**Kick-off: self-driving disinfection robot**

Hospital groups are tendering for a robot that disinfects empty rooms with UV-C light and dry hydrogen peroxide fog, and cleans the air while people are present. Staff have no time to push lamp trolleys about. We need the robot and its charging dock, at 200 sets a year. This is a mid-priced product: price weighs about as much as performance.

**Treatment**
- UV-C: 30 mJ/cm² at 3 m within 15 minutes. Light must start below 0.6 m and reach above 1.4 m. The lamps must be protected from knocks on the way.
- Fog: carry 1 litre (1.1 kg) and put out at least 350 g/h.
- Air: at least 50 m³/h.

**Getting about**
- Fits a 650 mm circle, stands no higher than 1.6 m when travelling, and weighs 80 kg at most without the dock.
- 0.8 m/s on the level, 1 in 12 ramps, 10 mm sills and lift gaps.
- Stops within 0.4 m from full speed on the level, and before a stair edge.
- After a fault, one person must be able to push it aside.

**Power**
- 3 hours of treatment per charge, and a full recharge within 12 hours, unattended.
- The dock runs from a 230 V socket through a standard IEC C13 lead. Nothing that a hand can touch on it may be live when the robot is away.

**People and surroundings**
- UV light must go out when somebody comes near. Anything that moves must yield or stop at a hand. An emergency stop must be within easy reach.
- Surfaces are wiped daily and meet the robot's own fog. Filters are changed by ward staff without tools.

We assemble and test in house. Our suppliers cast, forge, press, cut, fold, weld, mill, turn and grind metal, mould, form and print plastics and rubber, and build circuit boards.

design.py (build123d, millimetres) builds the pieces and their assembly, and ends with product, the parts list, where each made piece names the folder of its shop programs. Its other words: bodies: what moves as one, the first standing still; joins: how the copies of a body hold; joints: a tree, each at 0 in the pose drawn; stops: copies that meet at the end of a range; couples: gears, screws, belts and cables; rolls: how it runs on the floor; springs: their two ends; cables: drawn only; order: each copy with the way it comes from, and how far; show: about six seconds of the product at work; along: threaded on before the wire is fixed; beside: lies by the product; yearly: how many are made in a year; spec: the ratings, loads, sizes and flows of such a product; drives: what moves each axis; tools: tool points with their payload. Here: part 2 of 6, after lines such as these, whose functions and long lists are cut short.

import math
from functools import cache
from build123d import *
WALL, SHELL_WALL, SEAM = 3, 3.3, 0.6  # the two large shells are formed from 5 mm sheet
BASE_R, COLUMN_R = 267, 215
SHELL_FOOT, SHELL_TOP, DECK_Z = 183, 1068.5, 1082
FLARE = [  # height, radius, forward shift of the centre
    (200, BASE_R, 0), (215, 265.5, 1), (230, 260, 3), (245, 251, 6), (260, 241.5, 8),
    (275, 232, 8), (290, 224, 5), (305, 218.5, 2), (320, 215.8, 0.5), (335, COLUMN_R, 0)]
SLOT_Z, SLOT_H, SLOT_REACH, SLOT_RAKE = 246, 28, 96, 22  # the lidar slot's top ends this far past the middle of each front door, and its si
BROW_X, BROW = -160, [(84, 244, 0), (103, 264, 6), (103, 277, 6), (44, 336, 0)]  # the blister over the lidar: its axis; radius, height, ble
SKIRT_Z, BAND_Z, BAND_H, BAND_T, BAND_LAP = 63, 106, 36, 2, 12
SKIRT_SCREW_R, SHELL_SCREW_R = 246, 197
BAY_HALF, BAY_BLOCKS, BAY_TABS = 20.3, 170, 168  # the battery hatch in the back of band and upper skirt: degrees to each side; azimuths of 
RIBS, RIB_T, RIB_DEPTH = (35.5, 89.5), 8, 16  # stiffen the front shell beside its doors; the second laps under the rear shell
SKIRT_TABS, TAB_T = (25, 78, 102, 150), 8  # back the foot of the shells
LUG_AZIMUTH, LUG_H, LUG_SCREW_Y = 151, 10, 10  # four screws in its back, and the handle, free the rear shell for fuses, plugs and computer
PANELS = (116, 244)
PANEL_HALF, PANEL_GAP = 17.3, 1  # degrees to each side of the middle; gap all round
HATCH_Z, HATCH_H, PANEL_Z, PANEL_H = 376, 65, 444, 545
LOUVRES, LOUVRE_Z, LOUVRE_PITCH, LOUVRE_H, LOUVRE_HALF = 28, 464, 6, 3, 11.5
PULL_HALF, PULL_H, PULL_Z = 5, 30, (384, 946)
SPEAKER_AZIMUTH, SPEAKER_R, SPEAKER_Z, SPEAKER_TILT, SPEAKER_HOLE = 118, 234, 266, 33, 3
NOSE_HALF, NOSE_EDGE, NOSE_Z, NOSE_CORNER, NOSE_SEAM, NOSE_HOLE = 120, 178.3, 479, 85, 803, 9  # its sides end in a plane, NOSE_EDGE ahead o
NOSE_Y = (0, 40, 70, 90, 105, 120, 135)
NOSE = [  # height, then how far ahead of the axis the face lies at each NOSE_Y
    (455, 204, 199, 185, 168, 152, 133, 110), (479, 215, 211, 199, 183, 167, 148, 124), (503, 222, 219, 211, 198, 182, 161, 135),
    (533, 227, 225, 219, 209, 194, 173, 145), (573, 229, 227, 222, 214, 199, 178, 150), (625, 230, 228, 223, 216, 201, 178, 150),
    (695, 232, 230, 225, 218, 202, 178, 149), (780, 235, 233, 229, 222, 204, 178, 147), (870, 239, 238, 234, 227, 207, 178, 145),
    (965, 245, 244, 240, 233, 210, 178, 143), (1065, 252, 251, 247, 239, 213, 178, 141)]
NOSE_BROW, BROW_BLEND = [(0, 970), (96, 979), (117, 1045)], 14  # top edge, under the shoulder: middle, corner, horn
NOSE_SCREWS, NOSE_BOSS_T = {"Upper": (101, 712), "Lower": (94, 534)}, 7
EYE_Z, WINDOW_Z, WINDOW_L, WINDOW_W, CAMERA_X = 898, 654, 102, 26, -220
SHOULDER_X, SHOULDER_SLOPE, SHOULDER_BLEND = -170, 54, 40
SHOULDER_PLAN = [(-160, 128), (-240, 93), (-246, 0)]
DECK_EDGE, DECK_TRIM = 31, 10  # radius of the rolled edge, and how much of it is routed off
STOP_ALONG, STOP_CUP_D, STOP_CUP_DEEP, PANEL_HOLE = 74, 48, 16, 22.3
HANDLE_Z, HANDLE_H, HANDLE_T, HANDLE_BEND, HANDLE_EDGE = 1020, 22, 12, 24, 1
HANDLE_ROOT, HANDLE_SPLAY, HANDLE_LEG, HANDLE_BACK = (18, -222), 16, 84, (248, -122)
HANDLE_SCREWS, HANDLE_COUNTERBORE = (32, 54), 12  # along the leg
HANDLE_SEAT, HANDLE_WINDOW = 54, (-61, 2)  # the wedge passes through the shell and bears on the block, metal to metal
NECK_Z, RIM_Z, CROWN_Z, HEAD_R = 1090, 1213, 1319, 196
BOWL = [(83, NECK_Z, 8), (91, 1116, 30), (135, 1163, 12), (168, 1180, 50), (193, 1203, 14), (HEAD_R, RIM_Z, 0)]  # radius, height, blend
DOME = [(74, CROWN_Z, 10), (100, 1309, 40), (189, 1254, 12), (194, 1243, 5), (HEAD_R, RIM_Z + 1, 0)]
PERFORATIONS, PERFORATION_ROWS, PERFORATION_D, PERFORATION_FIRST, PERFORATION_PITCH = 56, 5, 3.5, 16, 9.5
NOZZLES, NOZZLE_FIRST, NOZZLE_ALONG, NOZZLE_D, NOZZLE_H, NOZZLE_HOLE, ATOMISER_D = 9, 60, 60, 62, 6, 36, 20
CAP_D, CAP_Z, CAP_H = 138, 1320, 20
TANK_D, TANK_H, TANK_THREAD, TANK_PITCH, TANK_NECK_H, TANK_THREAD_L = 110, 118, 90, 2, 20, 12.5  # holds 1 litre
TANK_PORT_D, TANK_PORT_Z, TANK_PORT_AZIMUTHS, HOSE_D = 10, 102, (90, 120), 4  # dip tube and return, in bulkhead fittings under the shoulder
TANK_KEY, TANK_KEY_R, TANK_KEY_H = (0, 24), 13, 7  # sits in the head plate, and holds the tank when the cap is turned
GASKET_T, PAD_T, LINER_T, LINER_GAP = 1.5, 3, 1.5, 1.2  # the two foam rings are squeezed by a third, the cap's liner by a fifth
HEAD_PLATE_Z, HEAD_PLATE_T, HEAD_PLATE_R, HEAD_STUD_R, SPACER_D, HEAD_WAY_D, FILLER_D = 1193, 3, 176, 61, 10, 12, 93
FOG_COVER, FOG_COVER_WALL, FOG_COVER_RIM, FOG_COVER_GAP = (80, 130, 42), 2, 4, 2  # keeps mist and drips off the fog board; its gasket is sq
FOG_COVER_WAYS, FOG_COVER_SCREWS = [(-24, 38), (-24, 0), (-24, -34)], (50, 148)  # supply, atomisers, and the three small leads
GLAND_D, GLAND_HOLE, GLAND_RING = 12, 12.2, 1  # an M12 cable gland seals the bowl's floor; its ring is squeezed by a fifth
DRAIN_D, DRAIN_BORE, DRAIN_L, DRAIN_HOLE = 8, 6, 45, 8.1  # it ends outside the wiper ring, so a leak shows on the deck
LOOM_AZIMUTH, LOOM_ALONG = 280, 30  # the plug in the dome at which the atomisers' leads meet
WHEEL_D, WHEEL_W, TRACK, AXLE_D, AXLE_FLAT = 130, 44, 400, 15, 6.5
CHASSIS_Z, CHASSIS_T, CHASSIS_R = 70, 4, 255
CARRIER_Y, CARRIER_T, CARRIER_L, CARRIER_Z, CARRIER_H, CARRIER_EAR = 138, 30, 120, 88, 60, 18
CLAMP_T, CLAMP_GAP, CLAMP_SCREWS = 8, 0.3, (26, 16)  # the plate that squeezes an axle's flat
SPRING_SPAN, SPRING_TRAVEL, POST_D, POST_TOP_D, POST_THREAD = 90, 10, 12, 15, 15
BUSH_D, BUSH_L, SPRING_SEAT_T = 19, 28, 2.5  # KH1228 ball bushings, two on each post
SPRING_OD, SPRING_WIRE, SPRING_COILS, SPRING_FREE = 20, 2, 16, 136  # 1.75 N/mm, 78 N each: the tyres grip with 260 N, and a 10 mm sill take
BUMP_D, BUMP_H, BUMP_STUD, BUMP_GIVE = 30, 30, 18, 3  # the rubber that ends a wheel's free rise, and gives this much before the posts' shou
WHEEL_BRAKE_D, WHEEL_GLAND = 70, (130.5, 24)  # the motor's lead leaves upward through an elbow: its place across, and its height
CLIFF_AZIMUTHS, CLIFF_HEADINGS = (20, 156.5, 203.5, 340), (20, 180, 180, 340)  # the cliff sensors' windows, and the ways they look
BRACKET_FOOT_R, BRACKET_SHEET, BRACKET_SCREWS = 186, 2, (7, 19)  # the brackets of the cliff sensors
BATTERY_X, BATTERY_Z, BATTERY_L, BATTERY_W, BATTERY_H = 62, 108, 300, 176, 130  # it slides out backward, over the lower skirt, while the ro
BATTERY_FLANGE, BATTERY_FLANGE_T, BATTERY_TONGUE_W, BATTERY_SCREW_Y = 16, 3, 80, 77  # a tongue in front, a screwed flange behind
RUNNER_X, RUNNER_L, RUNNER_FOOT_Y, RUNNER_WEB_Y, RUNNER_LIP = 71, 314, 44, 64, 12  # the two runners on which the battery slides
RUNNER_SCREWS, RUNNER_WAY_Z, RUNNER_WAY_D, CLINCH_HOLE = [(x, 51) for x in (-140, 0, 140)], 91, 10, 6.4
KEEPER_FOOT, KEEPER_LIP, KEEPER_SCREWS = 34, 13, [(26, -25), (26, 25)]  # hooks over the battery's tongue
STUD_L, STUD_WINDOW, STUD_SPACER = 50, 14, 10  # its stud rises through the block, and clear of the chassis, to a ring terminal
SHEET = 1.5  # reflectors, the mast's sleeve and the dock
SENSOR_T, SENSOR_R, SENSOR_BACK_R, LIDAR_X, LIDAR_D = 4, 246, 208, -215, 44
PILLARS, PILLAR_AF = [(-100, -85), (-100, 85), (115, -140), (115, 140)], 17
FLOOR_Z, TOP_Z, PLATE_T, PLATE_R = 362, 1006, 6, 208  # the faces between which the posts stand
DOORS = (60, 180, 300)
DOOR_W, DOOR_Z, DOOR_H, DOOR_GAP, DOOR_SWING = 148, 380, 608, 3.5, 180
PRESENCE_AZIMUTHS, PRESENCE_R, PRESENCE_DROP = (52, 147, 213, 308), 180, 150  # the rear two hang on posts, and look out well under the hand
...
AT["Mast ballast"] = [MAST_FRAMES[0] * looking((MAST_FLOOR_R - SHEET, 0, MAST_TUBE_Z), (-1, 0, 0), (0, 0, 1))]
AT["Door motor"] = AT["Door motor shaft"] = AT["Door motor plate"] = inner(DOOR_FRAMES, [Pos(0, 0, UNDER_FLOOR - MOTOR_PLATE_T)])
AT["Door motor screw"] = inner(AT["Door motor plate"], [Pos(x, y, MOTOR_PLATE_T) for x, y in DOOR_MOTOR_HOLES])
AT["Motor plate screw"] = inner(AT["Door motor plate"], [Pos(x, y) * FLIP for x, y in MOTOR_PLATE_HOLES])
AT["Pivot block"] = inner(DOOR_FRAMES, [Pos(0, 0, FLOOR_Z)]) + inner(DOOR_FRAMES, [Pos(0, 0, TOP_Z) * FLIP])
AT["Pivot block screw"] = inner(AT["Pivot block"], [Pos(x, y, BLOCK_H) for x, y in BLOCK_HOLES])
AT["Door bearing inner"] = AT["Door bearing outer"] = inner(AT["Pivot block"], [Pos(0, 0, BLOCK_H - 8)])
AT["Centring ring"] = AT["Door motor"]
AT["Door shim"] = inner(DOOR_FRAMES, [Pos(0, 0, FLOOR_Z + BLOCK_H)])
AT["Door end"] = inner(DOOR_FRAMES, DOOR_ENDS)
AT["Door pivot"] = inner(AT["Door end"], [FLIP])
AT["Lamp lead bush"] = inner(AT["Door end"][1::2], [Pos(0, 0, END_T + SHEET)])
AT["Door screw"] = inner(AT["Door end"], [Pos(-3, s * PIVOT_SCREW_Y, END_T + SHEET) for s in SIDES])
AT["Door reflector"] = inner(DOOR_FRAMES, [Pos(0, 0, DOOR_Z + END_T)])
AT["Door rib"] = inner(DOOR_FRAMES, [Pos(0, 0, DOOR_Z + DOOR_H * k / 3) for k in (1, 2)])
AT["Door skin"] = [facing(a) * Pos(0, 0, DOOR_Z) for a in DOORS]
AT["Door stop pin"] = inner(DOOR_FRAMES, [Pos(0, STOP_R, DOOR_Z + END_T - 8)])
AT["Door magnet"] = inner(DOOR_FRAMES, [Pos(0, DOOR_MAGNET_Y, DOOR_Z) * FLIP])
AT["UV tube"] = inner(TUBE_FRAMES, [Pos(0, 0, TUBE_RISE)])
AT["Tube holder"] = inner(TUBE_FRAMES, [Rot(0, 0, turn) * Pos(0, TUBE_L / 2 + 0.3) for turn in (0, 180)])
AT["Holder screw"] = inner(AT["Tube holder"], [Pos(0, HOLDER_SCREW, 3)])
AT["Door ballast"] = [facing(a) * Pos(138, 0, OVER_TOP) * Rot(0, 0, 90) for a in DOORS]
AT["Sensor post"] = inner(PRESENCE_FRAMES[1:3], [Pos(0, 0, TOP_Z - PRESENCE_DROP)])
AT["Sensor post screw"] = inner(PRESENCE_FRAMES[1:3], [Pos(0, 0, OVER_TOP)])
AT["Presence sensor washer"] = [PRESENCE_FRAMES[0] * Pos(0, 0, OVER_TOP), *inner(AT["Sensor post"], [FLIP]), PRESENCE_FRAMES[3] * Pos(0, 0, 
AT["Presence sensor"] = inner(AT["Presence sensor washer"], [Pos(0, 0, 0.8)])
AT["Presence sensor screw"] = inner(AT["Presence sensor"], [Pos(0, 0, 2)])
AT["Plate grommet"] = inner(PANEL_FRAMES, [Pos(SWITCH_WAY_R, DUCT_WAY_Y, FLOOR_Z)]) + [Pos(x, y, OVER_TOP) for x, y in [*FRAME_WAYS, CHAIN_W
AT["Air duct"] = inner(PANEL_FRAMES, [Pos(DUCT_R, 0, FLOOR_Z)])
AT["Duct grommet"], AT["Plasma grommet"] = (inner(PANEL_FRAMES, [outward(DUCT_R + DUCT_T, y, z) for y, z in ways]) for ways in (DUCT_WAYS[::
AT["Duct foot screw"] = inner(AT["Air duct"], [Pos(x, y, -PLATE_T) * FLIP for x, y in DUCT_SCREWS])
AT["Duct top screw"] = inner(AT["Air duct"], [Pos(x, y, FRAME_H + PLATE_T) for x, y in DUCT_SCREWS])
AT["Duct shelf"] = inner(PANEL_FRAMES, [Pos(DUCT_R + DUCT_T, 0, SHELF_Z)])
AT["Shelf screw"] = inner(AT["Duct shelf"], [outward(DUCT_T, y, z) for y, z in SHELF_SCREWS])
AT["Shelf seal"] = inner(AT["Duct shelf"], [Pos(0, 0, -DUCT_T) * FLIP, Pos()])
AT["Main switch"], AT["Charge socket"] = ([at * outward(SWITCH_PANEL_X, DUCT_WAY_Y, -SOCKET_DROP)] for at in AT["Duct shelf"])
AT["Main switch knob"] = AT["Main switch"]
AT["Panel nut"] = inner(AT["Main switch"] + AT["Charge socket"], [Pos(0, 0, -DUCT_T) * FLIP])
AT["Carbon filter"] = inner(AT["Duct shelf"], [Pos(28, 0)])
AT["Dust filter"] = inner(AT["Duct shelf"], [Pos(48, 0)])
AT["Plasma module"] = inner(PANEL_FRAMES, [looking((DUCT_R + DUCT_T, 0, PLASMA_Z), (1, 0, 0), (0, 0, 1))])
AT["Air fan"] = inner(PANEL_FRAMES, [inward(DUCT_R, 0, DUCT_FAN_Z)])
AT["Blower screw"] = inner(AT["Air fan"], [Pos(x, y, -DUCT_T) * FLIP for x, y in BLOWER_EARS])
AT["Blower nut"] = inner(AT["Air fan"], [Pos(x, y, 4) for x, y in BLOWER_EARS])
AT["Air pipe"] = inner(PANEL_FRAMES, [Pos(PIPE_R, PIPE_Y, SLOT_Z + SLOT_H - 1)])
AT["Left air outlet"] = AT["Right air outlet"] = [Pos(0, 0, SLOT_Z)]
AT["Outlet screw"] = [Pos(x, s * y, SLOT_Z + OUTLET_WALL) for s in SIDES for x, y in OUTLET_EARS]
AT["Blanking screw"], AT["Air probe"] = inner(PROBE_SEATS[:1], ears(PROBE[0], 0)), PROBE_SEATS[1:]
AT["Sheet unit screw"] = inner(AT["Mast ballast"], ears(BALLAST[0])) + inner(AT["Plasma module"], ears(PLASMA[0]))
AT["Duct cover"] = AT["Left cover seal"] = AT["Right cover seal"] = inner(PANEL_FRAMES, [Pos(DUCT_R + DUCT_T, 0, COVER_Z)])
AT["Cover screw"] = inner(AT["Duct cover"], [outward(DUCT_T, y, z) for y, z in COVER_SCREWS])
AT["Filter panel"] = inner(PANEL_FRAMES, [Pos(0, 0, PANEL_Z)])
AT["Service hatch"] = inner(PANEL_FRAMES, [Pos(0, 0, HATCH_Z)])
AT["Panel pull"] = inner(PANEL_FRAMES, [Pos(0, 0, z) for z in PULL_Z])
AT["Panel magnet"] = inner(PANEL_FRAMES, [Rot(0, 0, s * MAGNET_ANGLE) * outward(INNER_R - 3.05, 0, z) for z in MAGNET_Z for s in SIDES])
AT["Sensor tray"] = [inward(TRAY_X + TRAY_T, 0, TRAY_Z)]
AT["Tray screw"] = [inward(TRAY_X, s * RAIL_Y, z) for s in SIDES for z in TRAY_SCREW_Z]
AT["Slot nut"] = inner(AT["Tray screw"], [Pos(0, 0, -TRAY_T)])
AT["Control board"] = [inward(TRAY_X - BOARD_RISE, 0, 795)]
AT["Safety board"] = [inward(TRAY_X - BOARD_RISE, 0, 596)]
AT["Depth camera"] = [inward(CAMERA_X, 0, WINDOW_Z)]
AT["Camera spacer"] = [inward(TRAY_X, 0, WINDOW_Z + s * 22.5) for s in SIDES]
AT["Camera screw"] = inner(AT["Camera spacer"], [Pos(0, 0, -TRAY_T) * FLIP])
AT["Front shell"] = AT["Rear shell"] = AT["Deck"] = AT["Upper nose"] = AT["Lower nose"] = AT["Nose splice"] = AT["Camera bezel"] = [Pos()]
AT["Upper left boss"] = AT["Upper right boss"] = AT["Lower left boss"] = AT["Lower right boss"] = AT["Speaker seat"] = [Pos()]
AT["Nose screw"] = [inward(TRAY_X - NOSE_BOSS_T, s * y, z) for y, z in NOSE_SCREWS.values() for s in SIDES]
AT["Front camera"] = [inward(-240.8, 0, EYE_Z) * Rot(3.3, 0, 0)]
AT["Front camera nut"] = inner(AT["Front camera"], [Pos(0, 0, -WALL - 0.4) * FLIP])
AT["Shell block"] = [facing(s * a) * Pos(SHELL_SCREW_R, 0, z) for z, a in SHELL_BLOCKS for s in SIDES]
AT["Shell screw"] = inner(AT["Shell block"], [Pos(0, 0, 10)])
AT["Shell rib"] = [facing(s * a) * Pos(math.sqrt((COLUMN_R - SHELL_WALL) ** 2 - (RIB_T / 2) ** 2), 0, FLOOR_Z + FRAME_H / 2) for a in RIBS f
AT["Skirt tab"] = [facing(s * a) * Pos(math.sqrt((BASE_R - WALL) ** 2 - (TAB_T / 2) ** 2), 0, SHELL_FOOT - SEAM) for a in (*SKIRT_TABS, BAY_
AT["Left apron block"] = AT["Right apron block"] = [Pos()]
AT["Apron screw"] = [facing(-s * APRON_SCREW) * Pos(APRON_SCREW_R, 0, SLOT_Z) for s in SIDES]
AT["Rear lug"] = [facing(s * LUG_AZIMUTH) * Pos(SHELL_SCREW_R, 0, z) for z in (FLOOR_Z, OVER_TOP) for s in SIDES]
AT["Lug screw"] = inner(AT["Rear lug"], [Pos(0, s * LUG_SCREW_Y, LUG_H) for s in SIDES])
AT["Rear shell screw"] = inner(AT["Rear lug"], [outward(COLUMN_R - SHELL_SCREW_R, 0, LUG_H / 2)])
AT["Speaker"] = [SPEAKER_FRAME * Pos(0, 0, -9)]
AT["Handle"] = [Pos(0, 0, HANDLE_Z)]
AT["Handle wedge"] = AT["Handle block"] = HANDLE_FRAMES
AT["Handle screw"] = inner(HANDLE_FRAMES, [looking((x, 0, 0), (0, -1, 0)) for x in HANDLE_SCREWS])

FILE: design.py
AT["Handle block screw"] = [Pos(at.position + (0, 0, HANDLE_Z - OVER_TOP)) for at in inner(HANDLE_FRAMES, [Pos(*p) for p in HANDLE_BLOCK_HOLES])]
AT["Deck standoff"] = [facing(a) * Pos(DECK_SCREW_R, 0, OVER_TOP) for a in DOORS]
AT["Standoff screw"] = inner(AT["Deck standoff"], [Pos(0, 0, -PLATE_T) * FLIP])
AT["Wiper ring"] = [Pos(0, 0, DECK_Z)]
AT["Deck screw"] = inner(AT["Deck standoff"], [Pos(0, 0, DECK_Z + WIPER_T - OVER_TOP)])
AT["Neck safety strip"] = [Pos(0, 0, DECK_Z + WIPER_T)]
STRIP_WAY = facing(STRIP_LEAD[0]) * Pos(STRIP_LEAD[1], 0, DECK_Z + WIPER_T)
AT["Stop cup"] = [STOP_FRAME]
AT["Stop button"] = AT["Stop mushroom"] = AT["Stop nut"] = AT["Stop contacts"] = [STOP_FRAME * Pos(0, 0, -STOP_CUP_DEEP)]

AT["Bowl"] = AT["Dome"] = [Pos()]
HEAD_STUDS = [facing(a) * Pos(HEAD_STUD_R, 0) for a in DOORS]
AT["Bowl screw"] = inner(MAST_FRAMES, [Pos(HEAD_STUD_R, 0, NECK_Z + WALL)])
AT["Standoff spacer"] = inner(HEAD_STUDS, [Pos(0, 0, NECK_Z)])
AT["Bowl standoff"] = inner(HEAD_STUDS, [Pos(0, 0, NECK_Z + WALL)])
AT["Dome standoff"] = inner(HEAD_STUDS, [Pos(0, 0, HEAD_PLATE_TOP)])
AT["Dome screw"] = inner(HEAD_STUDS, [Pos(0, 0, CROWN_Z)])
AT["Head plate"] = [Pos(0, 0, HEAD_PLATE_Z)]
AT["Plate seal"] = [Pos(0, 0, HEAD_PLATE_Z) * FLIP]
AT["Head grommet"] = [Pos(*HEAD_WAY, HEAD_PLATE_TOP)]
AT["Bowl gland"] = AT["Bowl gland ring"] = [Pos(0, 0, NECK_Z + WALL)]
AT["Bowl gland nut"] = [Pos(0, 0, NECK_Z) * FLIP]
AT["Drain spout"] = [DRAIN_FRAME]
AT["Head gasket"] = [Pos(0, 0, (RIM_Z + DOME[-1][1] - GASKET_T) / 2)]
AT["Tank"] = [Pos(0, 0, HEAD_PLATE_TOP)]
TANK_PORTS = [facing(a) * outward(TANK_D / 2, 0, TANK_PORT_Z) for a in TANK_PORT_AZIMUTHS]
AT["Tank grommet"] = AT["Tank fitting"] = inner(AT["Tank"], TANK_PORTS)
AT["Tank fitting nut"] = inner(AT["Tank fitting"], [Pos(0, 0, -WALL - 2) * FLIP])
AT["Tank pad"] = [Pos(0, 0, CROWN_Z - WALL) * FLIP]
AT["Level sensor"] = [facing(0) * Pos(TANK_D / 2 + 6.5, 0, HEAD_PLATE_TOP)]
AT["Fog fan"] = [Pos(116, 0, HEAD_PLATE_TOP)]
AT["Fog pump"] = [facing(90) * Pos(110, 0, HEAD_PLATE_TOP) * Rot(0, 0, 90)]
AT["Fog board"] = [facing(330) * Pos(112, 0, HEAD_PLATE_TOP + BOARD_RISE)]
AT["Fog cover"] = AT["Fog cover gasket"] = inner(AT["Fog board"], [Pos(0, 0, -BOARD_RISE)])
AT["Fog cover screw"] = inner(AT["Fog cover"], [Pos(x, y, FOG_COVER_GAP + WALL) for x, y in corners(*FOG_COVER_SCREWS)])
AT["Fog cover grommet"] = inner(AT["Fog cover"], [Pos(x, y, FOG_COVER[2]) for x, y in FOG_COVER_WAYS])
AT["Loom plug"] = [facing(LOOM_AZIMUTH) * on_profile(DOME[1], DOME[2], LOOM_ALONG) * Pos(0, 0, -WALL - 0.03)]
AT["Nozzle seat"] = AT["Atomiser"] = NOZZLE_FRAMES
AT["Cap"] = [Pos(0, 0, CAP_Z)]
AT["Cap liner"] = [Pos(0, 0, CAP_Z + CAP_SEAT) * FLIP]
AT["Add-on camera"] = AT["Camera strap"] = [Rot(0, 0, -24) * Pos(0, 0, CAP_Z + CAP_H)]
AT["Add-on screw"] = [Pos(0, 0, CAP_Z + CAP_H - WALL) * FLIP]
FAN_HOLES = corners(71.5, 71.5)
AT["Fan screw"] = inner(AT["Fog fan"], [Pos(x, y, -HEAD_PLATE_T) * FLIP for x, y in FAN_HOLES])
AT["Fan nut"] = inner(AT["Fog fan"], [Pos(x, y, 25) for x, y in FAN_HOLES])
BOARDS = {"Power board": POWER_BOARD, "Control board": CONTROL_BOARD, "Fog board": FOG_BOARD, "Safety board": SAFETY_BOARD}
AT["Board standoff"] = [AT[name][0] * Pos(x, y, -BOARD_RISE) for name, size in BOARDS.items() for x, y in board_holes(size)]
AT["Board screw"] = inner(AT["Board standoff"], [Pos(0, 0, BOARD_RISE + BOARD_T)])
UNITS = {"Wheel driver": DRIVER, "Contactor": CONTACTOR, "Converter": CONVERTER, "Computer": COMPUTER, "Door ballast": BALLAST}
AT["Unit screw"] = [at for name, size in UNITS.items() for at in inner(AT[name], ears(size[0]))]
AT["Module screw"] = inner(AT["Air probe"], ears(PROBE[0])) + inner(AT["Fog pump"], ears(PUMP[0]))

AT["Dock base"] = AT["Dock case"] = AT["Dock lid"] = AT["Dock tongue"] = [DOCK]
AT["Dock foot"] = [DOCK * Pos(x, s * y) for x, y in ((22, 96), (DOCK_L - 20, 140)) for s in SIDES] + [DOCK * Pos(16 - TONGUE_L, 0)]
AT["Dock grommet"] = [DOCK * inward(0, 0, TONGUE_WAY_Z)]
AT["Earth stud"] = [DOCK * Pos(*EARTH_STUD)]
AT["Earth tag"] = inner(AT["Earth stud"], [Pos(0, 0, SHEET)])
AT["Earth nut"] = inner(AT["Earth tag"], [Pos(0, 0, 0.8)])
AT["Charger"] = [DOCK * Pos(72, 14, SHEET) * Rot(0, 0, 90)]
AT["Charger screw"] = inner(AT["Charger"], ears(CHARGER[0]))
DOCK_INLET, DOCK_SWITCH, DOCK_VENT, DOCK_BEACON_Z = (-42, 42), (-32, 173), (-41, 118), 150
DOCK_VENT_D, DOCK_VENT_HOLES = 4.5, [(DOCK_VENT[0] + 10.4 * (k - 2.5 + row % 2 / 2), DOCK_VENT[1] + 7 * (row - 4)) for row in range(9) for k in range(6 - row % 2)]
AT["Dock inlet"] = AT["Mains plug"] = [DOCK * DOCK_SIDE * Pos(*DOCK_INLET)]
AT["Dock switch"] = [DOCK * DOCK_SIDE * Pos(*DOCK_SWITCH)]
AT["Dock beacon"] = [DOCK * inward(0, 0, DOCK_BEACON_Z)]
DOCK_CONTACTS = [(CONTACT_X - DOCK_X + 4, s * CONTACT_Y) for s in SIDES]
AT["Dock contact"] = [DOCK * Pos(x, y, SHEET + TONGUE_H) for x, y in DOCK_CONTACTS]
AT["Dock reed switch"] = [DOCK * Pos(CONTACT_X - DOCK_X + 7, 0, SHEET + TONGUE_H - 2) * FLIP]
AT["Dock board"] = [DOCK * inward(DOCK_L - SHEET - BOARD_RISE, 20, DOCK_BEACON_Z)]
AT["Dock spacer"] = inner(AT["Dock board"], [Pos(x, y, -BOARD_RISE) for x, y in board_holes(DOCK_BOARD)])
AT["Dock board screw"] = inner(AT["Dock spacer"], [Pos(0, 0, BOARD_RISE + BOARD_T)]) + inner(AT["Dock spacer"], [Pos(0, 0, -SHEET) * FLIP])
TONGUE_SCREWS = [(-16, s * 38) for s in SIDES]
AT["Tongue screw"] = [DOCK * Pos(x, y) * FLIP for x, y in TONGUE_SCREWS]
LID_SCREWS = [(s * 100, 196) for s in SIDES]
AT["Lid screw"] = [DOCK * outward(DOCK_L, y, z) for y, z in LID_SCREWS]


def spots(name, on, *which):
    """Where these copies (all, or the ones numbered) lie in the XY of a piece, for its holes."""
    return [tuple((AT[on][0].inverse() * at).position)[:2] for k, at in enumerate(AT[name], 1) if not which or k in which]


def span(first, last):
    return range(first, last + 1)


# Modelling aids


def holes(places, d):
    with Locations(*places):
        Circle(d / 2, mode=Mode.SUBTRACT)


def tapped(size, depth):
    Hole(size / 2, depth)
    Hole(round((size - PITCH[size]) * 20) / 40, depth + 3 * PITCH[size])


def blended(points):
    """A polygon through (x, y, radius) corners."""
    with BuildSketch() as outline:
        Polygon(*[p[:2] for p in points], align=None)
        for x, y, *radius in points:
            if any(radius):
                fillet(outline.vertices().sort_by_distance((x, y, 0))[0], radius[0])
    return outline.sketch if outline.faces()[0].normal_at().Z > 0 else Sketch([-outline.faces()[0]])


def parallel(points, by):
    """The line that runs this far to the left of a line of corners, each with the sense of its turn."""
    ways = [(Vector(*b[:2]) - Vector(*a[:2])).normalized() for a, b in zip(points, points[1:])]
    out = []
    for point, a, b in zip(points, [ways[0], *ways], [*ways, ways[-1]]):
        spot = Vector(*point[:2]) + Vector(-a.Y - b.Y, a.X + b.X) * (by / (1 + a.dot(b)))
        out.append((spot.X, spot.Y, round(math.copysign(1, a.cross(b).Z)) * (abs(a.cross(b).Z) > 1e-6)))
    return out


def folded(points, thickness, radius=None):
    """The section of a bent sheet: one face runs through the points, the metal lies to their left."""
    radius = radius or thickness
    near = [(x, y, abs(turn) * radius + thickness * (turn > 0)) for x, y, turn in parallel(points, 0)]
    far = [(x, y, abs(turn) * radius + thickness * (turn < 0)) for x, y, turn in parallel(points, thickness)]
    return blended(near + far[::-1])


def spun(points):
    """A turned solid from (radius, height, blend) corners."""
    with BuildPart() as solid:
        revolve(Plane.XZ * blended(points), Axis.Z)
    return solid.part


def arc_wall(radius, wall, height, half, z=0):
    """A sheet rolled about z, to this many degrees on each side of +x."""
    with BuildPart() as sheet:
        with BuildSketch(Plane.XZ.rotated((0, 0, -half))):
            with Locations((radius - wall, z)):
                Rectangle(wall, height, align=Align.MIN)
        revolve(axis=Axis.Z, revolution_arc=2 * half)
    return sheet.part


def upright(azimuth):
    """A sketch plane through the axis that looks outward at this azimuth, y up."""
    return Plane(facing(azimuth) * outward(0, 0, 0))


def rounded(width, low, high, radius, x=0):
    with BuildSketch() as window:
        with Locations((x, (low + high) / 2)):
            RectangleRounded(width, high - low, radius)
    return window.sketch


# Skin


def hull_rings(inset=0.0):
    """Height, radius and forward shift from the foot of the shells to their top, this far under the skin."""
    slopes = [0, *((b[1] - a[1]) / (b[0] - a[0]) for a, b in zip(FLARE, FLARE[2:])), 0]
    flare = [(z, radius - inset * math.hypot(1, slope), shift) for (z, radius, shift), slope in zip(FLARE, slopes)]
    return [(SHELL_FOOT, BASE_R - inset, 0), *flare, (SHELL_TOP, COLUMN_R - inset, 0)]


@cache
def hull(inset=0.0, past=0):
    """The body from the skirt to the deck, or the room inside a wall of this thickness."""
    with BuildPart() as body:
        for z, radius, shift in hull_rings(inset)[1:-1]:
            with BuildSketch(Plane.XY.offset(z).rotated((0, 0, 90))):
                with Locations((0, shift)):
                    Circle(radius)
        loft()
        with Locations((0, 0, FLARE[0][0])):
            Cylinder(BASE_R - inset, FLARE[0][0] - SHELL_FOOT + past, rotation=(0, 0, 90), align=UNDER)
        with Locations((0, 0, FLARE[-1][0])):
            Cylinder(COLUMN_R - inset, SHELL_TOP - FLARE[-1][0] + past, rotation=(0, 0, 90), align=ON)
    return body.part


def brow(inset=0.0):
    """The blister over the lidar, or the room inside it."""
    line = [(x, z, blend and blend - inset) for (x, z, _), (*_, blend) in zip(parallel(BROW, inset), BROW)]
    return Pos(BROW_X, 0) * spun([(0, line[0][1]), *line, (0, line[-1][1])])


def door_window():
    return rounded(DOOR_W + 2 * DOOR_GAP, DOOR_Z - DOOR_GAP - 1, DOOR_Z + DOOR_H + DOOR_GAP + 1, 4)


def panel_window():
    return rounded(2 * polar(COLUMN_R, PANEL_HALF)[1] + 2 * PANEL_GAP, HATCH_Z - PANEL_GAP, PANEL_Z + PANEL_H + 2 * PANEL_GAP, 3)


def handle_window(side):
    first, last = HANDLE_WINDOW
    return rounded(last - first, OVER_TOP - 1, 2 * HANDLE_Z - OVER_TOP + 1, 3, -side * (first + last) / 2)


def slot_end(side):
    """One of the two outer cuts of the lidar slot, with its raked end."""
    top, start = SLOT_Z + SLOT_H, -SLOT_REACH - 39
    return blended([(side * x, z, 4) for x, z in ((start, SLOT_Z), (SLOT_REACH + SLOT_RAKE, SLOT_Z), (SLOT_REACH, top), (start, top))])

def slot_windows():
    """The lidar slot, as three overlapping cuts."""
    return {0: rounded(2 * (SLOT_REACH + 29), SLOT_Z, SLOT_Z + SLOT_H, 4), DOORS[0]: slot_end(1), DOORS[2]: slot_end(-1)}


def nose_window():
    half = [(NOSE_HALF + SEAM, NOSE_Z - SEAM, NOSE_CORNER + SEAM), (NOSE_HALF + SEAM, 1056), (126, 1064, 12), (144, SHELL_TOP + 1), (144, SHELL_TOP + 12)]
    return blended(half + [(-x, *rest) for x, *rest in half[::-1]])


def speaker_holes():
    """Staggered rows within an oval."""
    return [(x, y) for row in range(-5, 6) for k in range(-4, 5) if ((x := 5.2 * row) / 28) ** 2 + ((y := 6 * k + 3 * (row % 2)) / 22) ** 2 < 1]


@cache
def make_front_shell():
    with BuildPart() as shell:
        add(hull())
        add(brow())
        add(hull(SHELL_WALL, 1), mode=Mode.SUBTRACT)
        add(brow(SHELL_WALL), mode=Mode.SUBTRACT)
        split(bisect_by=Plane.YZ.offset(-SEAM / 2), keep=Keep.BOTTOM)
        extrude(upright(0) * nose_window(), 300, mode=Mode.SUBTRACT)
        for azimuth in (DOORS[0], DOORS[2]):
            extrude(upright(azimuth) * door_window(), 300, mode=Mode.SUBTRACT)
        for azimuth, window in slot_windows().items():
            extrude(upright(azimuth) * window, 300, mode=Mode.SUBTRACT)
    return shell.part


@cache
def make_rear_shell():
    with BuildPart() as shell:
        add(hull())
        add(hull(SHELL_WALL, 1), mode=Mode.SUBTRACT)
        split(bisect_by=Plane.YZ.offset(SEAM / 2), keep=Keep.TOP)
        extrude(upright(DOORS[1]) * door_window(), 300, mode=Mode.SUBTRACT)
        for azimuth, side in zip(PANELS, SIDES):
            extrude(upright(azimuth) * panel_window(), 300, mode=Mode.SUBTRACT)
            extrude(upright(azimuth) * handle_window(side), 300, mode=Mode.SUBTRACT)
        with Locations(*AT["Rear shell screw"]):
            Hole(CLEAR[6] / 2, 6)
        with Locations(*inner([SPEAKER_FRAME], [Pos(*p) for p in speaker_holes()])):
            Hole(SPEAKER_HOLE / 2, 12)
    return shell.part


def deck_plan(more=0.0):
    """The deck from above: the column's circle, and the shoulder over the nose."""
    root, corner, tip = SHOULDER_PLAN
    with BuildSketch() as plan:
        with BuildLine():
            Polyline((corner[0], -corner[1]), (root[0], -root[1]), root, corner)
            ThreePointArc(corner, tip, (corner[0], -corner[1]))
        make_face()
        Circle(COLUMN_R)
        fillet(plan.vertices().filter_by(lambda v: v.X < 0), 24)
        if more:
            offset(amount=more)
    return plan.sketch


def deck_side(inset=0.0, low=900):
    """The deck from the side, across its whole width."""
    top = parallel([(COLUMN_R + 30, DECK_Z), (SHOULDER_X, DECK_Z), SHOULDER_FOOT], inset)
    with BuildPart() as side:
        extrude(Plane.XZ * blended([top[0][:2], (*top[1][:2], SHOULDER_BLEND - inset), top[2][:2], (top[2][0], low), (top[0][0], low)]), COLUMN_R + 30, both=True)
    return side.part


@cache
def deck_body(inset=0.0):
    """The deck as it is formed, before its edge is routed."""
    with BuildPart() as body:
        extrude(Plane.XY.offset(910) * deck_plan(DECK_TRIM - inset), 200, dir=(0, 0, 1))
        add(deck_side(inset), mode=Mode.INTERSECT)
        top = Shell([face for face in body.faces() if face.normal_at().Z > 0.1])
        fillet([e for e in top.edges() if sum(e in face.edges() for face in top.faces()) == 1], DECK_EDGE - inset)
    return body.part


@cache
def make_deck():
    with BuildPart() as deck:
        add(deck_body())
        add(deck_body(WALL), mode=Mode.SUBTRACT)
        extrude(Plane.XY.offset(920) * deck_plan(), 200, dir=(0, 0, 1), mode=Mode.INTERSECT)
        with Locations((0, 0, DECK_Z)):
            Hole(DECK_WAY / 2, 10)
        with Locations(*AT["Deck screw"]):
            Hole(CLEAR[5] / 2, 10)
        with Locations(STRIP_WAY):
            Hole(STRIP_HOLE / 2, 10)  # for the safety strip's leads
        with Locations(STOP_FRAME):
            Hole(STOP_CUP_D / 2, 10)
    return deck.part


@cache
def nose_face():
    """The nose's outer face, lofted through its rows; it runs on past the trim line."""
    rows = [[Vector(-ahead, s * y, z) for s in SIDES for y, ahead in list(zip(NOSE_Y, row))[::s] if y or s > 0] for z, *row in NOSE]
    face = Shell.make_loft([Wire([Edge.make_spline(row, parameters=[p.Y for p in row])]) for row in rows]).faces()[0]
    return face if face.normal_at().X < 0 else -face


@cache
def nose_wall():
    return Solid.thicken(nose_face(), -WALL)


@cache
def nose_lining():
    """The inner face of the nose."""
    return min(nose_wall().faces().sort_by(SortBy.AREA)[-2:], key=lambda face: -face.center().X)


@cache
def nose_room():
    """All that lies behind the nose's wall."""
    return Solid.extrude(nose_lining(), (130, 0, 0))


def lower_nose_outline():
    half = [(NOSE_HALF, NOSE_Z, NOSE_CORNER), (NOSE_HALF, NOSE_SEAM - SEAM / 2)]
    return blended(half + [(-x, *rest) for x, *rest in half[::-1]])


def upper_nose_outline():
    (middle, (corner, brow), (horn, top)), low = NOSE_BROW, NOSE_SEAM + SEAM / 2
    with BuildSketch() as outline:
        with BuildLine():
            ThreePointArc((-corner, brow), middle, (corner, brow))
            Polyline((corner, brow), (horn, top), (NOSE_HALF, top), (NOSE_HALF, low), (-NOSE_HALF, low), (-NOSE_HALF, top), (-horn, top), (-corner, brow))
        make_face()
        fillet(outline.vertices().filter_by_position(Axis.Y, brow - 1, brow + 1), BROW_BLEND)
    return outline.sketch


def camera_window(less=0.0):
    with BuildSketch() as window:
        with Locations((0, WINDOW_Z)):
            SlotOverall(WINDOW_L - 2 * less, WINDOW_W - 2 * less, rotation=90)
    return window.sketch


def ahead(sketch, start=0):
    """A prism that runs forward from a sketch on the front view."""
    return Solid.extrude((upright(0).offset(start) * sketch).faces()[0], (start - 300, 0, 0))


@cache
def make_lower_nose():
    with BuildPart() as nose:
        add(nose_wall())
        add(ahead(lower_nose_outline(), NOSE_EDGE), mode=Mode.INTERSECT)
        add(ahead(camera_window()), mode=Mode.SUBTRACT)
        with Locations(*AT["Nose screw"]):
            Hole(NOSE_HOLE / 2, 80)
    return nose.part


@cache
def make_upper_nose():
    with BuildPart() as nose:
        add(nose_wall())
        add(ahead(upper_nose_outline(), NOSE_EDGE), mode=Mode.INTERSECT)
        with Locations(*AT["Front camera"]):
            Hole(PANEL_HOLE / 2, 10)
    return nose.part


@cache
def make_nose_splice():  # bonded behind the cross seam
    with BuildPart() as splice:
        add(ahead(rounded(130, NOSE_SEAM - 14, NOSE_SEAM + 14, 3), 224))
        add(nose_room(), mode=Mode.INTERSECT)
    return splice.part


@cache
def make_camera_bezel():
    with BuildPart() as bezel:
        add(ahead(camera_window(0.15), -CAMERA_X + 0.5))
        add(Solid.extrude(nose_face(), (130, 0, 0)), mode=Mode.INTERSECT)
        add(ahead(camera_window(3)), mode=Mode.SUBTRACT)
    return bezel.part


@cache
def nose_boss(level, side):  # bonded behind a screw hole of the nose
    y, z = NOSE_SCREWS[level]
    with BuildPart() as boss:
        with Locations(inward(TRAY_X, side * y, z)):
            Cylinder(7.5, 70, align=ON)
        add(nose_room(), mode=Mode.INTERSECT)
        with Locations(inward(TRAY_X - NOSE_BOSS_T, side * y, z)):
            Cylinder(NOSE_HOLE / 2 - 0.1, 70, align=ON, mode=Mode.SUBTRACT)
            Hole(CLEAR[3] / 2, 10)
    return boss.part


def make_upper_left_boss():
    return nose_boss("Upper", -1)


def make_upper_right_boss():
    return nose_boss("Upper", 1)


def make_lower_left_boss():
    return nose_boss("Lower", -1)


def make_lower_right_boss():
    return nose_boss("Lower", 1)


@cache
def make_speaker_seat():
    with BuildPart() as seat:
        with Locations(*AT["Speaker"]):
            Cylinder(33, 15, align=ON)
        add(hull(SHELL_WALL, 1), mode=Mode.INTERSECT)
        with Locations(*AT["Speaker"]):
            Hole(22.5, 20)
        with Locations(AT["Speaker"][0] * Pos(0, 0, 1.6)):
            Cylinder(30, 15, align=ON, mode=Mode.SUBTRACT)
    return seat.part


def column_panel(height, half):
    with BuildPart() as panel:
        add(arc_wall(COLUMN_R, WALL, height, half))
        fillet(panel.edges().sort_by(SortBy.LENGTH)[:4], 2)
    return panel.part


@cache
def make_door_skin():
    return column_panel(DOOR_H, DOOR_HALF)


def pull_opening(z):
    return arc_wall(COLUMN_R + 1, WALL + 2, PULL_H, PULL_HALF, z)


@cache
def make_filter_panel():
    with BuildPart() as louvre:
        for radius in (COLUMN_R - 25, COLUMN_R + 15):
            with BuildSketch(outward(radius, 0, LOUVRE_H / 2)):
                SlotOverall(2 * radius * math.tan(math.radians(LOUVRE_HALF)), LOUVRE_H)
        loft()
    with BuildPart() as panel:
        add(column_panel(PANEL_H, PANEL_HALF))
        with Locations(*[(0, 0, LOUVRE_Z - PANEL_Z + k * LOUVRE_PITCH) for k in range(LOUVRES)]):
            add(louvre.part, mode=Mode.SUBTRACT)
        add(pull_opening(PULL_Z[1] - PANEL_Z), mode=Mode.SUBTRACT)
    return panel.part


@cache
def make_service_hatch():
    with BuildPart() as hatch:
        add(column_panel(HATCH_H, PANEL_HALF))
        add(pull_opening(PULL_Z[0] - HATCH_Z), mode=Mode.SUBTRACT)
    return hatch.part


@cache
def make_panel_pull():
    with BuildPart() as pull:
        add(arc_wall(COLUMN_R, WALL, PULL_H - 0.8, PULL_HALF - 0.1, 0.4))
        add(arc_wall(INNER_R, 9, PULL_H + 8, PULL_HALF + 1.2, -4))
        add(arc_wall(COLUMN_R + 1, 11.5, 12, PULL_HALF - 1.2, 3), mode=Mode.SUBTRACT)
        add(arc_wall(INNER_R, 7.5, 22, PULL_HALF - 1.2, 3), mode=Mode.SUBTRACT)  # a fingertip hooks behind the face
    return pull.part


@cache
def make_lower_skirt():
    with BuildPart() as skirt:
        add(arc_wall(BASE_R, WALL, BAND_Z - SKIRT_Z, 179.95))
        with Locations(*[Rot(0, 0, a) * outward(BASE_R, 0, BUMPER_LEAD_Z - SKIRT_Z) for a in BUMPER_LEADS]):
            Hole(3.5, 6)
    return skirt.part


@cache
def make_upper_skirt(half=RING_HALF):
    return arc_wall(BASE_R, WALL, SHELL_FOOT - SEAM - BAND_Z - BAND_H, half)


def make_battery_hatch():
    return make_upper_skirt(BAY_HALF)


@cache
def band_strip(half, below, azimuths):
    """A length of the black band, which laps behind both skirts, with its sensor holes."""
    with BuildPart() as band:
        add(arc_wall(BAND_R, BAND_T, below + BAND_H + BAND_LAP, half))
        with Locations(*[Rot(0, 0, a) * outward(BASE_R - WALL, 0, below + BAND_H / 2) for a in azimuths]):
            Hole(8.15, 6)
    return band.part


def make_black_band():
    return band_strip(RING_HALF, BAND_LAP, (*SONAR_AZIMUTHS, *CLIFF_AZIMUTHS))


def make_battery_hatch_band():
    return band_strip(BAY_HALF, BAND_Z - CHASSIS_TOP, tuple(a - 180 for a in RECEIVER_AZIMUTHS))


@cache
def fixing_block(radius, hole, screw):  # bonded inside a shell, screwed to the frame
    with BuildPart() as block:
        with BuildSketch():
            with Locations((10, 0)):
                RectangleRounded(40, 30, 3)
            with Locations((-hole, 0)):
                Circle(radius, mode=Mode.INTERSECT)
            holes([(0, 0)], CLEAR[screw])
        extrude(amount=10)
    return block.part


def make_skirt_block():
    return fixing_block(BASE_R - WALL, SKIRT_SCREW_R, 4)


def make_battery_hatch_block():
    return fixing_block(BAND_R - BAND_T, SKIRT_SCREW_R, 4)


def make_shell_block():
    return fixing_block(COLUMN_R - SHELL_WALL, SHELL_SCREW_R, 5)

@cache
def make_rear_lug():
    with BuildPart() as lug:
        with BuildSketch():
            with Locations((10, 0)):
                RectangleRounded(36, 2 * LUG_SCREW_Y + 16, 3)
            with Locations((-SHELL_SCREW_R, 0)):
                Circle(COLUMN_R - SHELL_WALL, mode=Mode.INTERSECT)
            holes([(0, s * LUG_SCREW_Y) for s in SIDES], CLEAR[5])
        extrude(amount=LUG_H)
        with Locations(outward(COLUMN_R - SHELL_WALL - SHELL_SCREW_R, 0, LUG_H / 2)):
            tapped(5, 12)
    return lug.part


@cache
def make_shell_rib():
    with BuildPart() as rib:
        Box(RIB_DEPTH, RIB_T, FRAME_H - 8, align=(Align.MAX, Align.CENTER, Align.CENTER))
    return rib.part


@cache
def make_skirt_tab():
    with BuildPart() as tab:
        extrude(Plane.XZ * blended([(-8, -24), (0, -24), (0, -1), (-0.5, 0), (-0.5, 9), (-3, 14), (-8, 14)]), TAB_T / 2, both=True)
    return tab.part


@cache
def apron_block(side):  # bonded inside the apron
    seat = AT["Apron screw"][SIDES.index(side)] * Pos(0, 0, -SENSOR_T)
    with BuildPart() as block:
        with Locations(seat * Pos(8, 0)):
            Box(30, 30, 14, align=UNDER)
        add(hull(SHELL_WALL, 1), mode=Mode.INTERSECT)
        with Locations(seat):
            Hole(PILOT / 2, 15)
    return block.part


def make_left_apron_block():
    return apron_block(-1)


def make_right_apron_block():
    return apron_block(1)


def handle_path():
    left = [HANDLE_ROOT, tuple((HANDLE_LEFT * Pos(HANDLE_LEG, 0)).position)[:2], HANDLE_BACK]
    return left + [(x, -y) for x, y in left[::-1]]


@cache
def make_handle():
    with BuildPart() as handle:
        extrude(folded(parallel(handle_path(), -HANDLE_T / 2), HANDLE_T, HANDLE_BEND - HANDLE_T / 2), HANDLE_H / 2, both=True)
        ends = handle.faces().sort_by(Axis.X)[:2].edges()
        fillet([edge for edge in handle.edges().filter_by(Plane.XY) if edge not in ends], HANDLE_EDGE)
        with Locations(*[Pos(0, 0, -HANDLE_Z) * at * Pos(0, 0, HANDLE_T / 2) for at in AT["Handle screw"]]):
            CounterBoreHole(CLEAR[6] / 2, HANDLE_COUNTERBORE / 2, HANDLE_T / 2, HANDLE_T + 1)
    return handle.part


@cache
def make_handle_wedge():
    with BuildPart() as wedge:
        extrude(blended([(14, HANDLE_T / 2, 1), (62, HANDLE_T / 2, 1), (62, HANDLE_SEAT, 1), (22, HANDLE_SEAT, 1)]), HANDLE_Z - OVER_TOP, both=True)
        with Locations(*[looking((x, 0, 0), (0, -1, 0)) for x in HANDLE_SCREWS]):
            Hole(CLEAR[6] / 2, 70)
    return wedge.part


@cache
def make_handle_block():
    with BuildPart() as block:
        with BuildSketch():
            add(blended([(14, HANDLE_SEAT, 2), (62, HANDLE_SEAT, 2), (72, HANDLE_SEAT + 10, 2), (72, HANDLE_SEAT + 30, 2), (14, HANDLE_SEAT + 30, 2)]))
            holes(HANDLE_BLOCK_HOLES, CLEAR[6])
        extrude(amount=HANDLE_Z - OVER_TOP, both=True)
        with Locations(*[looking((x, HANDLE_SEAT, 0), (0, -1, 0)) for x in HANDLE_SCREWS]):
            tapped(6, 18)
    return block.part


def stop_cup_profile():
    r, hole = STOP_CUP_D / 2, PANEL_HOLE / 2
    return [(hole, -STOP_CUP_DEEP), (r - 2, -STOP_CUP_DEEP), (r - 2, 1), (r + 2, 1), (r + 2, 0), (r - 0.1, 0), (r - 0.1, -STOP_CUP_DEEP - 2), (hole, -STOP_CUP_DEEP - 2)]


@cache
def make_stop_cup():
    return spun(stop_cup_profile())


@cache
def make_wiper_ring():
    with BuildPart() as ring:
        with BuildSketch():
            Circle(WIPER_R)
            holes([(0, 0)], 2 * MAST_R + 1.5)
            holes([tuple(STRIP_WAY.position)[:2]], STRIP_HOLE)
        extrude(amount=WIPER_T)
        with Locations(*[(x, y, WIPER_T) for x, y in spots("Deck screw", "Wiper ring")]):
            CounterSinkHole(CLEAR[5] / 2, 5.6, counter_sink_angle=90)
    return ring.part


# Head


def head_skin(profile, inset, past=0):
    """The bowl or the dome as a solid, or the room inside it, which runs past the rim."""
    side = 1 if profile[-1][1] > profile[0][1] else -1
    rim, before = profile[-1], profile[-2]
    line = parallel([(0, profile[0][1]), *profile], side * inset)
    blends = [(x, z, blend - side * turn * inset) for (x, z, turn), (*_, blend) in zip(line[1:-1], profile)]
    end = rim[1] + side * past
    radius = line[-1][0] + (end - line[-1][1]) * (rim[0] - before[0]) / (rim[1] - before[1])
    return spun([line[0][:2], *blends, (radius, end), (0, end)])


def perforations():
    return [Rot(0, 0, 360 * k / PERFORATIONS) * on_profile(BOWL[1], BOWL[2], PERFORATION_FIRST + row * PERFORATION_PITCH, -1) for row in range(PERFORATION_ROWS) for k in range(PERFORATIONS)]


def bowl_holes():
    """The head's posts stand on metal spacers. These are bonded in and the screws sealed, so the bowl is a drip tray that empties outward, by its drain."""
    return [("Bowl screw", CLEAR[4]), ("Standoff spacer", SPACER_D + 0.2)]


@cache
def make_bowl():
    with BuildPart() as bowl:
        add(head_skin(BOWL, 0))
        add(head_skin(BOWL, WALL, 1), mode=Mode.SUBTRACT)
        with Locations(*perforations()):
            Hole(PERFORATION_D / 2, WALL + 1)
        for name, d in bowl_holes():
            with Locations(*AT[name]):
                Hole(d / 2, 5)
        with Locations((0, 0, NECK_Z)):
            Hole(GLAND_HOLE / 2, 5)
        with Locations(DRAIN_FRAME * Pos(0, 0, 5)):
            Hole(DRAIN_HOLE / 2, 8)
    return bowl.part


@cache
def make_dome():
    with BuildPart() as dome:
        add(head_skin(DOME, 0))
        add(head_skin(DOME, WALL, 1), mode=Mode.SUBTRACT)
        with Locations((0, 0, CROWN_Z)):
            Hole(FILLER_D / 2, 5)
        with Locations(*AT["Dome screw"]):
            Hole(CLEAR[5] / 2, 5)
        with Locations(*NOZZLE_FRAMES):
            Hole(NOZZLE_HOLE / 2, 8)
    return dome.part


def make_head_gasket():
    return make_ring(2 * HEAD_R - 0.6, 2 * HEAD_R - 12, GASKET_T)


def make_tank_pad():  # between the tank's shoulder and the dome
    return make_ring(TANK_D - 2, FILLER_D + 1, PAD_T)


def make_cap_liner():  # snaps into the relief behind the cap's thread
    return make_ring(TANK_THREAD + 0.8, TANK_THREAD - 8, LINER_T)


def nozzle_profile():
    r, hole, disc = NOZZLE_D / 2, NOZZLE_HOLE / 2, ATOMISER_D / 2 - 0.25  # the silicone grips the atomiser
    return [(disc - 3, 1), (disc - 3, 2.5), (hole + 1, 2.5, 4), (r - 7, NOZZLE_H, 3), (r - 2, NOZZLE_H, 3), (r, 0), (hole - 0.1, 0), (hole - 0.1, -WALL - 0.7), (hole + 0.7, -WALL - 0.7), (hole - 1, -7), (disc, -7), (disc, 1)]


@cache
def make_nozzle_seat():
    with BuildPart() as seat:
        add(spun(nozzle_profile()))
        with PolarLocations(14, 8):
            Hole(2, 10)  # the air that carries the fog
    return seat.part


@cache
def make_head_plate():
    with BuildPart() as plate:
        with BuildSketch():
            Circle(HEAD_PLATE_R)
            holes(spots("Dome standoff", "Head plate"), CLEAR[5])
            holes(spots("Fog fan", "Head plate"), 76)
            holes(spots("Fan screw", "Head plate"), CLEAR[4])
            holes(spots("Fog cover screw", "Head plate"), 3)
            holes(spots("Board standoff", "Head plate", *span(9, 12)), 3)
            holes(spots("Module screw", "Head plate", 3, 4), PILOT)
            holes([HEAD_WAY], HEAD_WAY_D)
            holes([TANK_KEY], 2 * TANK_KEY_R + 3)
        extrude(amount=HEAD_PLATE_T)
    return plate.part


@cache
def make_fog_cover():
    (length, width, height), wall, rim = FOG_COVER, FOG_COVER_WALL, FOG_COVER_RIM
    with BuildPart() as cover:
        with BuildSketch(Plane.XY.offset(FOG_COVER_GAP)):
            RectangleRounded(length + 2 * rim, width + 2 * rim, 4 + rim)
            with Locations(*[(s * FOG_COVER_SCREWS[0] / 2, 0) for s in SIDES]):
                SlotCenterToCenter(FOG_COVER_SCREWS[1], 12, rotation=90)
        extrude(amount=WALL)
        with BuildSketch(Plane.XY.offset(FOG_COVER_GAP)):
            RectangleRounded(length, width, 4)
        extrude(amount=height - FOG_COVER_GAP)
        with BuildSketch():
            RectangleRounded(length - 2 * wall, width - 2 * wall, 4 - wall)
        extrude(amount=height - wall, mode=Mode.SUBTRACT)
        with Locations(*corners(*FOG_COVER_SCREWS)):
            Cylinder(4, FOG_COVER_GAP, align=ON)  # feet, which limit the squeeze
            Hole(CLEAR[3] / 2)
        with Locations(*FOG_COVER_WAYS):
            Hole(HEAD_WAY_D / 2)
    return cover.part


@cache
def make_fog_cover_gasket():
    with BuildPart() as gasket:
        with BuildSketch():
            RectangleRounded(*[size + 2 * FOG_COVER_RIM for size in FOG_COVER[:2]], 4 + FOG_COVER_RIM)
            RectangleRounded(*[size - 2 * FOG_COVER_WALL for size in FOG_COVER[:2]], 4 - FOG_COVER_WALL, mode=Mode.SUBTRACT)
        extrude(amount=PAD_T)
    return gasket.part


def tank_body(inset=0.0, past=0):
    r, neck, key, top = TANK_D / 2 - inset, TANK_THREAD / 2 - inset, TANK_KEY_R - inset, TANK_H + TANK_NECK_H + past
    with BuildPart() as body:
        add(spun([(0, inset), (r, inset, 9 - inset), (r, TANK_H - inset, 5.5 - inset), (neck, TANK_H - inset, 4 + inset), (neck, top), (0, top)]))
        with Locations(TANK_KEY):
            add(spun([(0, inset - TANK_KEY_H), (key, inset - TANK_KEY_H, 5 - inset), (key, inset, 1.5 + inset), (TANK_KEY_R + 5, inset), (TANK_KEY_R + 5, 10), (0, 10)]))
    return body.part


@cache
def make_tank():
    with BuildPart() as tank:
        add(tank_body())
        add(tank_body(WALL, 1), mode=Mode.SUBTRACT)
        with Locations(*TANK_PORTS):
            Hole(TANK_PORT_D / 2, 5)
    return tank.part


def cap_profile():
    r, thread, floor = CAP_D / 2, TANK_THREAD / 2, CAP_SEAT
    return [(0, CAP_H), (r, CAP_H, 3), (r, 0), (r - 2, 0), (r - 2, 3), (thread, 3), (thread, floor - 3), (thread + 0.5, floor - 3), (thread + 0.5, floor), (thread - 4, floor), (thread - 4, CAP_H - WALL), (0, CAP_H - WALL)]


@cache
def make_cap():
    with BuildPart() as cap:
        add(spun(cap_profile()))
        Hole(CLEAR[6] / 2)  # for the add-on
        with Locations((0, 36)):
            Hole(0.75)  # vent: peroxide gives off oxygen
    return cap.part

# Base


@cache
def make_chassis():
    with BuildPart() as chassis:
        with BuildSketch():
            Circle(CHASSIS_R)
            for frame in WHEEL_FRAMES:
                with Locations(frame * Pos(TRACK / 2, 0)):
                    RectangleRounded(WHEEL_W + 12, WHEEL_D + 14, 8, mode=Mode.SUBTRACT)
                with Locations(frame * Pos(POST_Y, 0)):
                    RectangleRounded(CARRIER_T + 30, 2 * CARRIER_EAR + 8, 6, mode=Mode.SUBTRACT)
                with Locations(frame * Pos((TRACK - WHEEL_W) / 2, 0)):
                    RectangleRounded(24, WHEEL_BRAKE_D + 8, 4, mode=Mode.SUBTRACT)
            for name, d, *which in [("Castor screw", CLEAR[6]), ("Runner screw", 4), ("Skirt screw", 4), ("Battery hatch screw", 4), ("Unit screw", 4, *span(1, 6)), ("Spring post", CLEAR[6]), ("Charge clip screw", 4),
                                    ("Lower pillar", CLEAR[8]), ("Drop sensor screw", CLEAR[4]), ("Contact block screw", CLEAR[4]), ("Charge stud spacer", STUD_WINDOW), ("Chassis grommet", 10), ("Cliff bracket screw", 4)]:
                holes(spots(name, "Chassis", *which), d)
        extrude(amount=CHASSIS_T)
    return chassis.part


@cache
def make_wheel_carrier():
    foot, low, high = CLAMP_GAP - AXLE_FLAT, CARRIER_Z - AXLE_Z, CARRIER_Z + CARRIER_H - AXLE_Z
    half = [(AXLE_D / 2, 0), (AXLE_D / 2, foot, 1), (CARRIER_EAR, foot, 1), (CARRIER_EAR, low, 7), (CARRIER_L / 2, low, 2), (CARRIER_L / 2, high, 2)]
    with BuildPart() as carrier:
        extrude(blended(half + [(-x, *rest) for x, *rest in half[::-1]]), CARRIER_T)
        Hole(AXLE_D / 2)  # open below, so that the wheel drops out
        with Locations(*[looking((s * SPRING_SPAN / 2, high, CARRIER_T / 2), (0, 1, 0)) for s in SIDES]):
            Hole(BUSH_D / 2, CARRIER_H + 1)
        with Locations(*[looking((x, foot, CARRIER_T / 2 + z), (0, -1, 0)) for x, z in corners(*CLAMP_SCREWS)]):
            tapped(4, 9)
    return carrier.part


@cache
def make_axle_clamp():
    with BuildPart() as clamp:
        with BuildSketch():
            RectangleRounded(2 * CARRIER_EAR + 2, CARRIER_T - 1, 4)
            holes(corners(*CLAMP_SCREWS), CLEAR[4])
        extrude(amount=CLAMP_T)
    return clamp.part


def spring_post_profile():
    """From the lower end; the shoulder stops the carrier when the bump rubber has given."""
    length, step, r = SENSOR_Z - CHASSIS_TOP, SPRING_Z + SPRING_TRAVEL + BUMP_GIVE - CHASSIS_TOP, POST_D / 2 - 0.01
    return [(r - 0.5, 0), (r, 0.5), (r, step), (POST_TOP_D / 2, step), (POST_TOP_D / 2, length)]


@cache
def make_spring_post():
    profile = spring_post_profile()
    with BuildPart() as post:
        add(spun([(0, 0), *profile, (0, profile[-1][1])]))
        with Locations((0, 0, 0), (0, 0, profile[-1][1])):
            tapped(6, POST_THREAD)
    return post.part


@cache
def make_ring(outside, bore, height):
    with BuildPart() as ring:
        Cylinder(outside / 2, height, align=ON)
        Hole(bore / 2)
    return ring.part


def make_wheel_spring():
    return make_ring(SPRING_OD, SPRING_OD - 2 * SPRING_WIRE, SENSOR_Z - SPRING_Z)


def make_wheel_buffer():
    return make_ring(22, POST_D + 0.4, CARRIER_Z - SPRING_TRAVEL - CHASSIS_TOP)


@cache
def make_pillar(flats, length, thread):  # hexagon bar, tapped at both ends
    with BuildPart() as pillar:
        with BuildSketch():
            RegularPolygon(flats / 2, 6, major_radius=False)
        extrude(amount=length)
        with Locations((0, 0, 0), (0, 0, length)):
            tapped(thread, 2.5 * thread)
    return pillar.part


def make_lower_pillar():
    return make_pillar(PILLAR_AF, SENSOR_Z - CHASSIS_TOP, 8)


def make_upper_pillar():
    return make_pillar(PILLAR_AF, UNDER_FLOOR - SLOT_Z, 8)


def make_bump_post():
    return make_pillar(PILLAR_AF, SENSOR_Z - BUMP_Z, 8)


def make_sensor_post():
    return make_pillar(STANDOFF_AF, PRESENCE_DROP, 4)


def make_deck_standoff():
    return make_pillar(STANDOFF_AF, DECK_Z - WALL - OVER_TOP, 5)


@cache
def make_battery_runner():  # its holes are the same at both ends, so it fits either side
    ledge, guide = BATTERY_Z - CHASSIS_TOP - BRACKET_SHEET, BATTERY_W / 2 + 1 + BRACKET_SHEET
    section = [(RUNNER_FOOT_Y, 0), (RUNNER_WEB_Y, 0), (RUNNER_WEB_Y, ledge), (guide, ledge), (guide, ledge + BRACKET_SHEET + RUNNER_LIP)]
    with BuildPart() as runner:
        extrude(Plane.YZ * folded(section, BRACKET_SHEET), RUNNER_L / 2, both=True)
        with Locations(*RUNNER_SCREWS):
            Hole(CLEAR[4] / 2)
        with Locations(*[(s * (BATTERY_X + BATTERY_HOLES[0][0] - RUNNER_X), BATTERY_SCREW_Y) for s in SIDES]):
            Hole(CLINCH_HOLE / 2)
        with Locations(*[looking((s * (BASE_WAYS[0][0] - RUNNER_X), RUNNER_WEB_Y, RUNNER_WAY_Z - CHASSIS_TOP), (0, 1, 0)) for s in SIDES]):
            Hole(RUNNER_WAY_D / 2, 3)
    return runner.part


@cache
def make_battery_keeper():
    top = BATTERY_Z + BATTERY_FLANGE_T + 0.4 + BRACKET_SHEET - CHASSIS_TOP
    with BuildPart() as keeper:
        extrude(Plane.XZ * folded([(BRACKET_SHEET + KEEPER_LIP, top), (0, top), (0, 0), (KEEPER_FOOT, 0)], BRACKET_SHEET), BATTERY_TONGUE_W / 2, both=True)
        with Locations(*KEEPER_SCREWS):
            Hole(CLEAR[4] / 2)
    return keeper.part
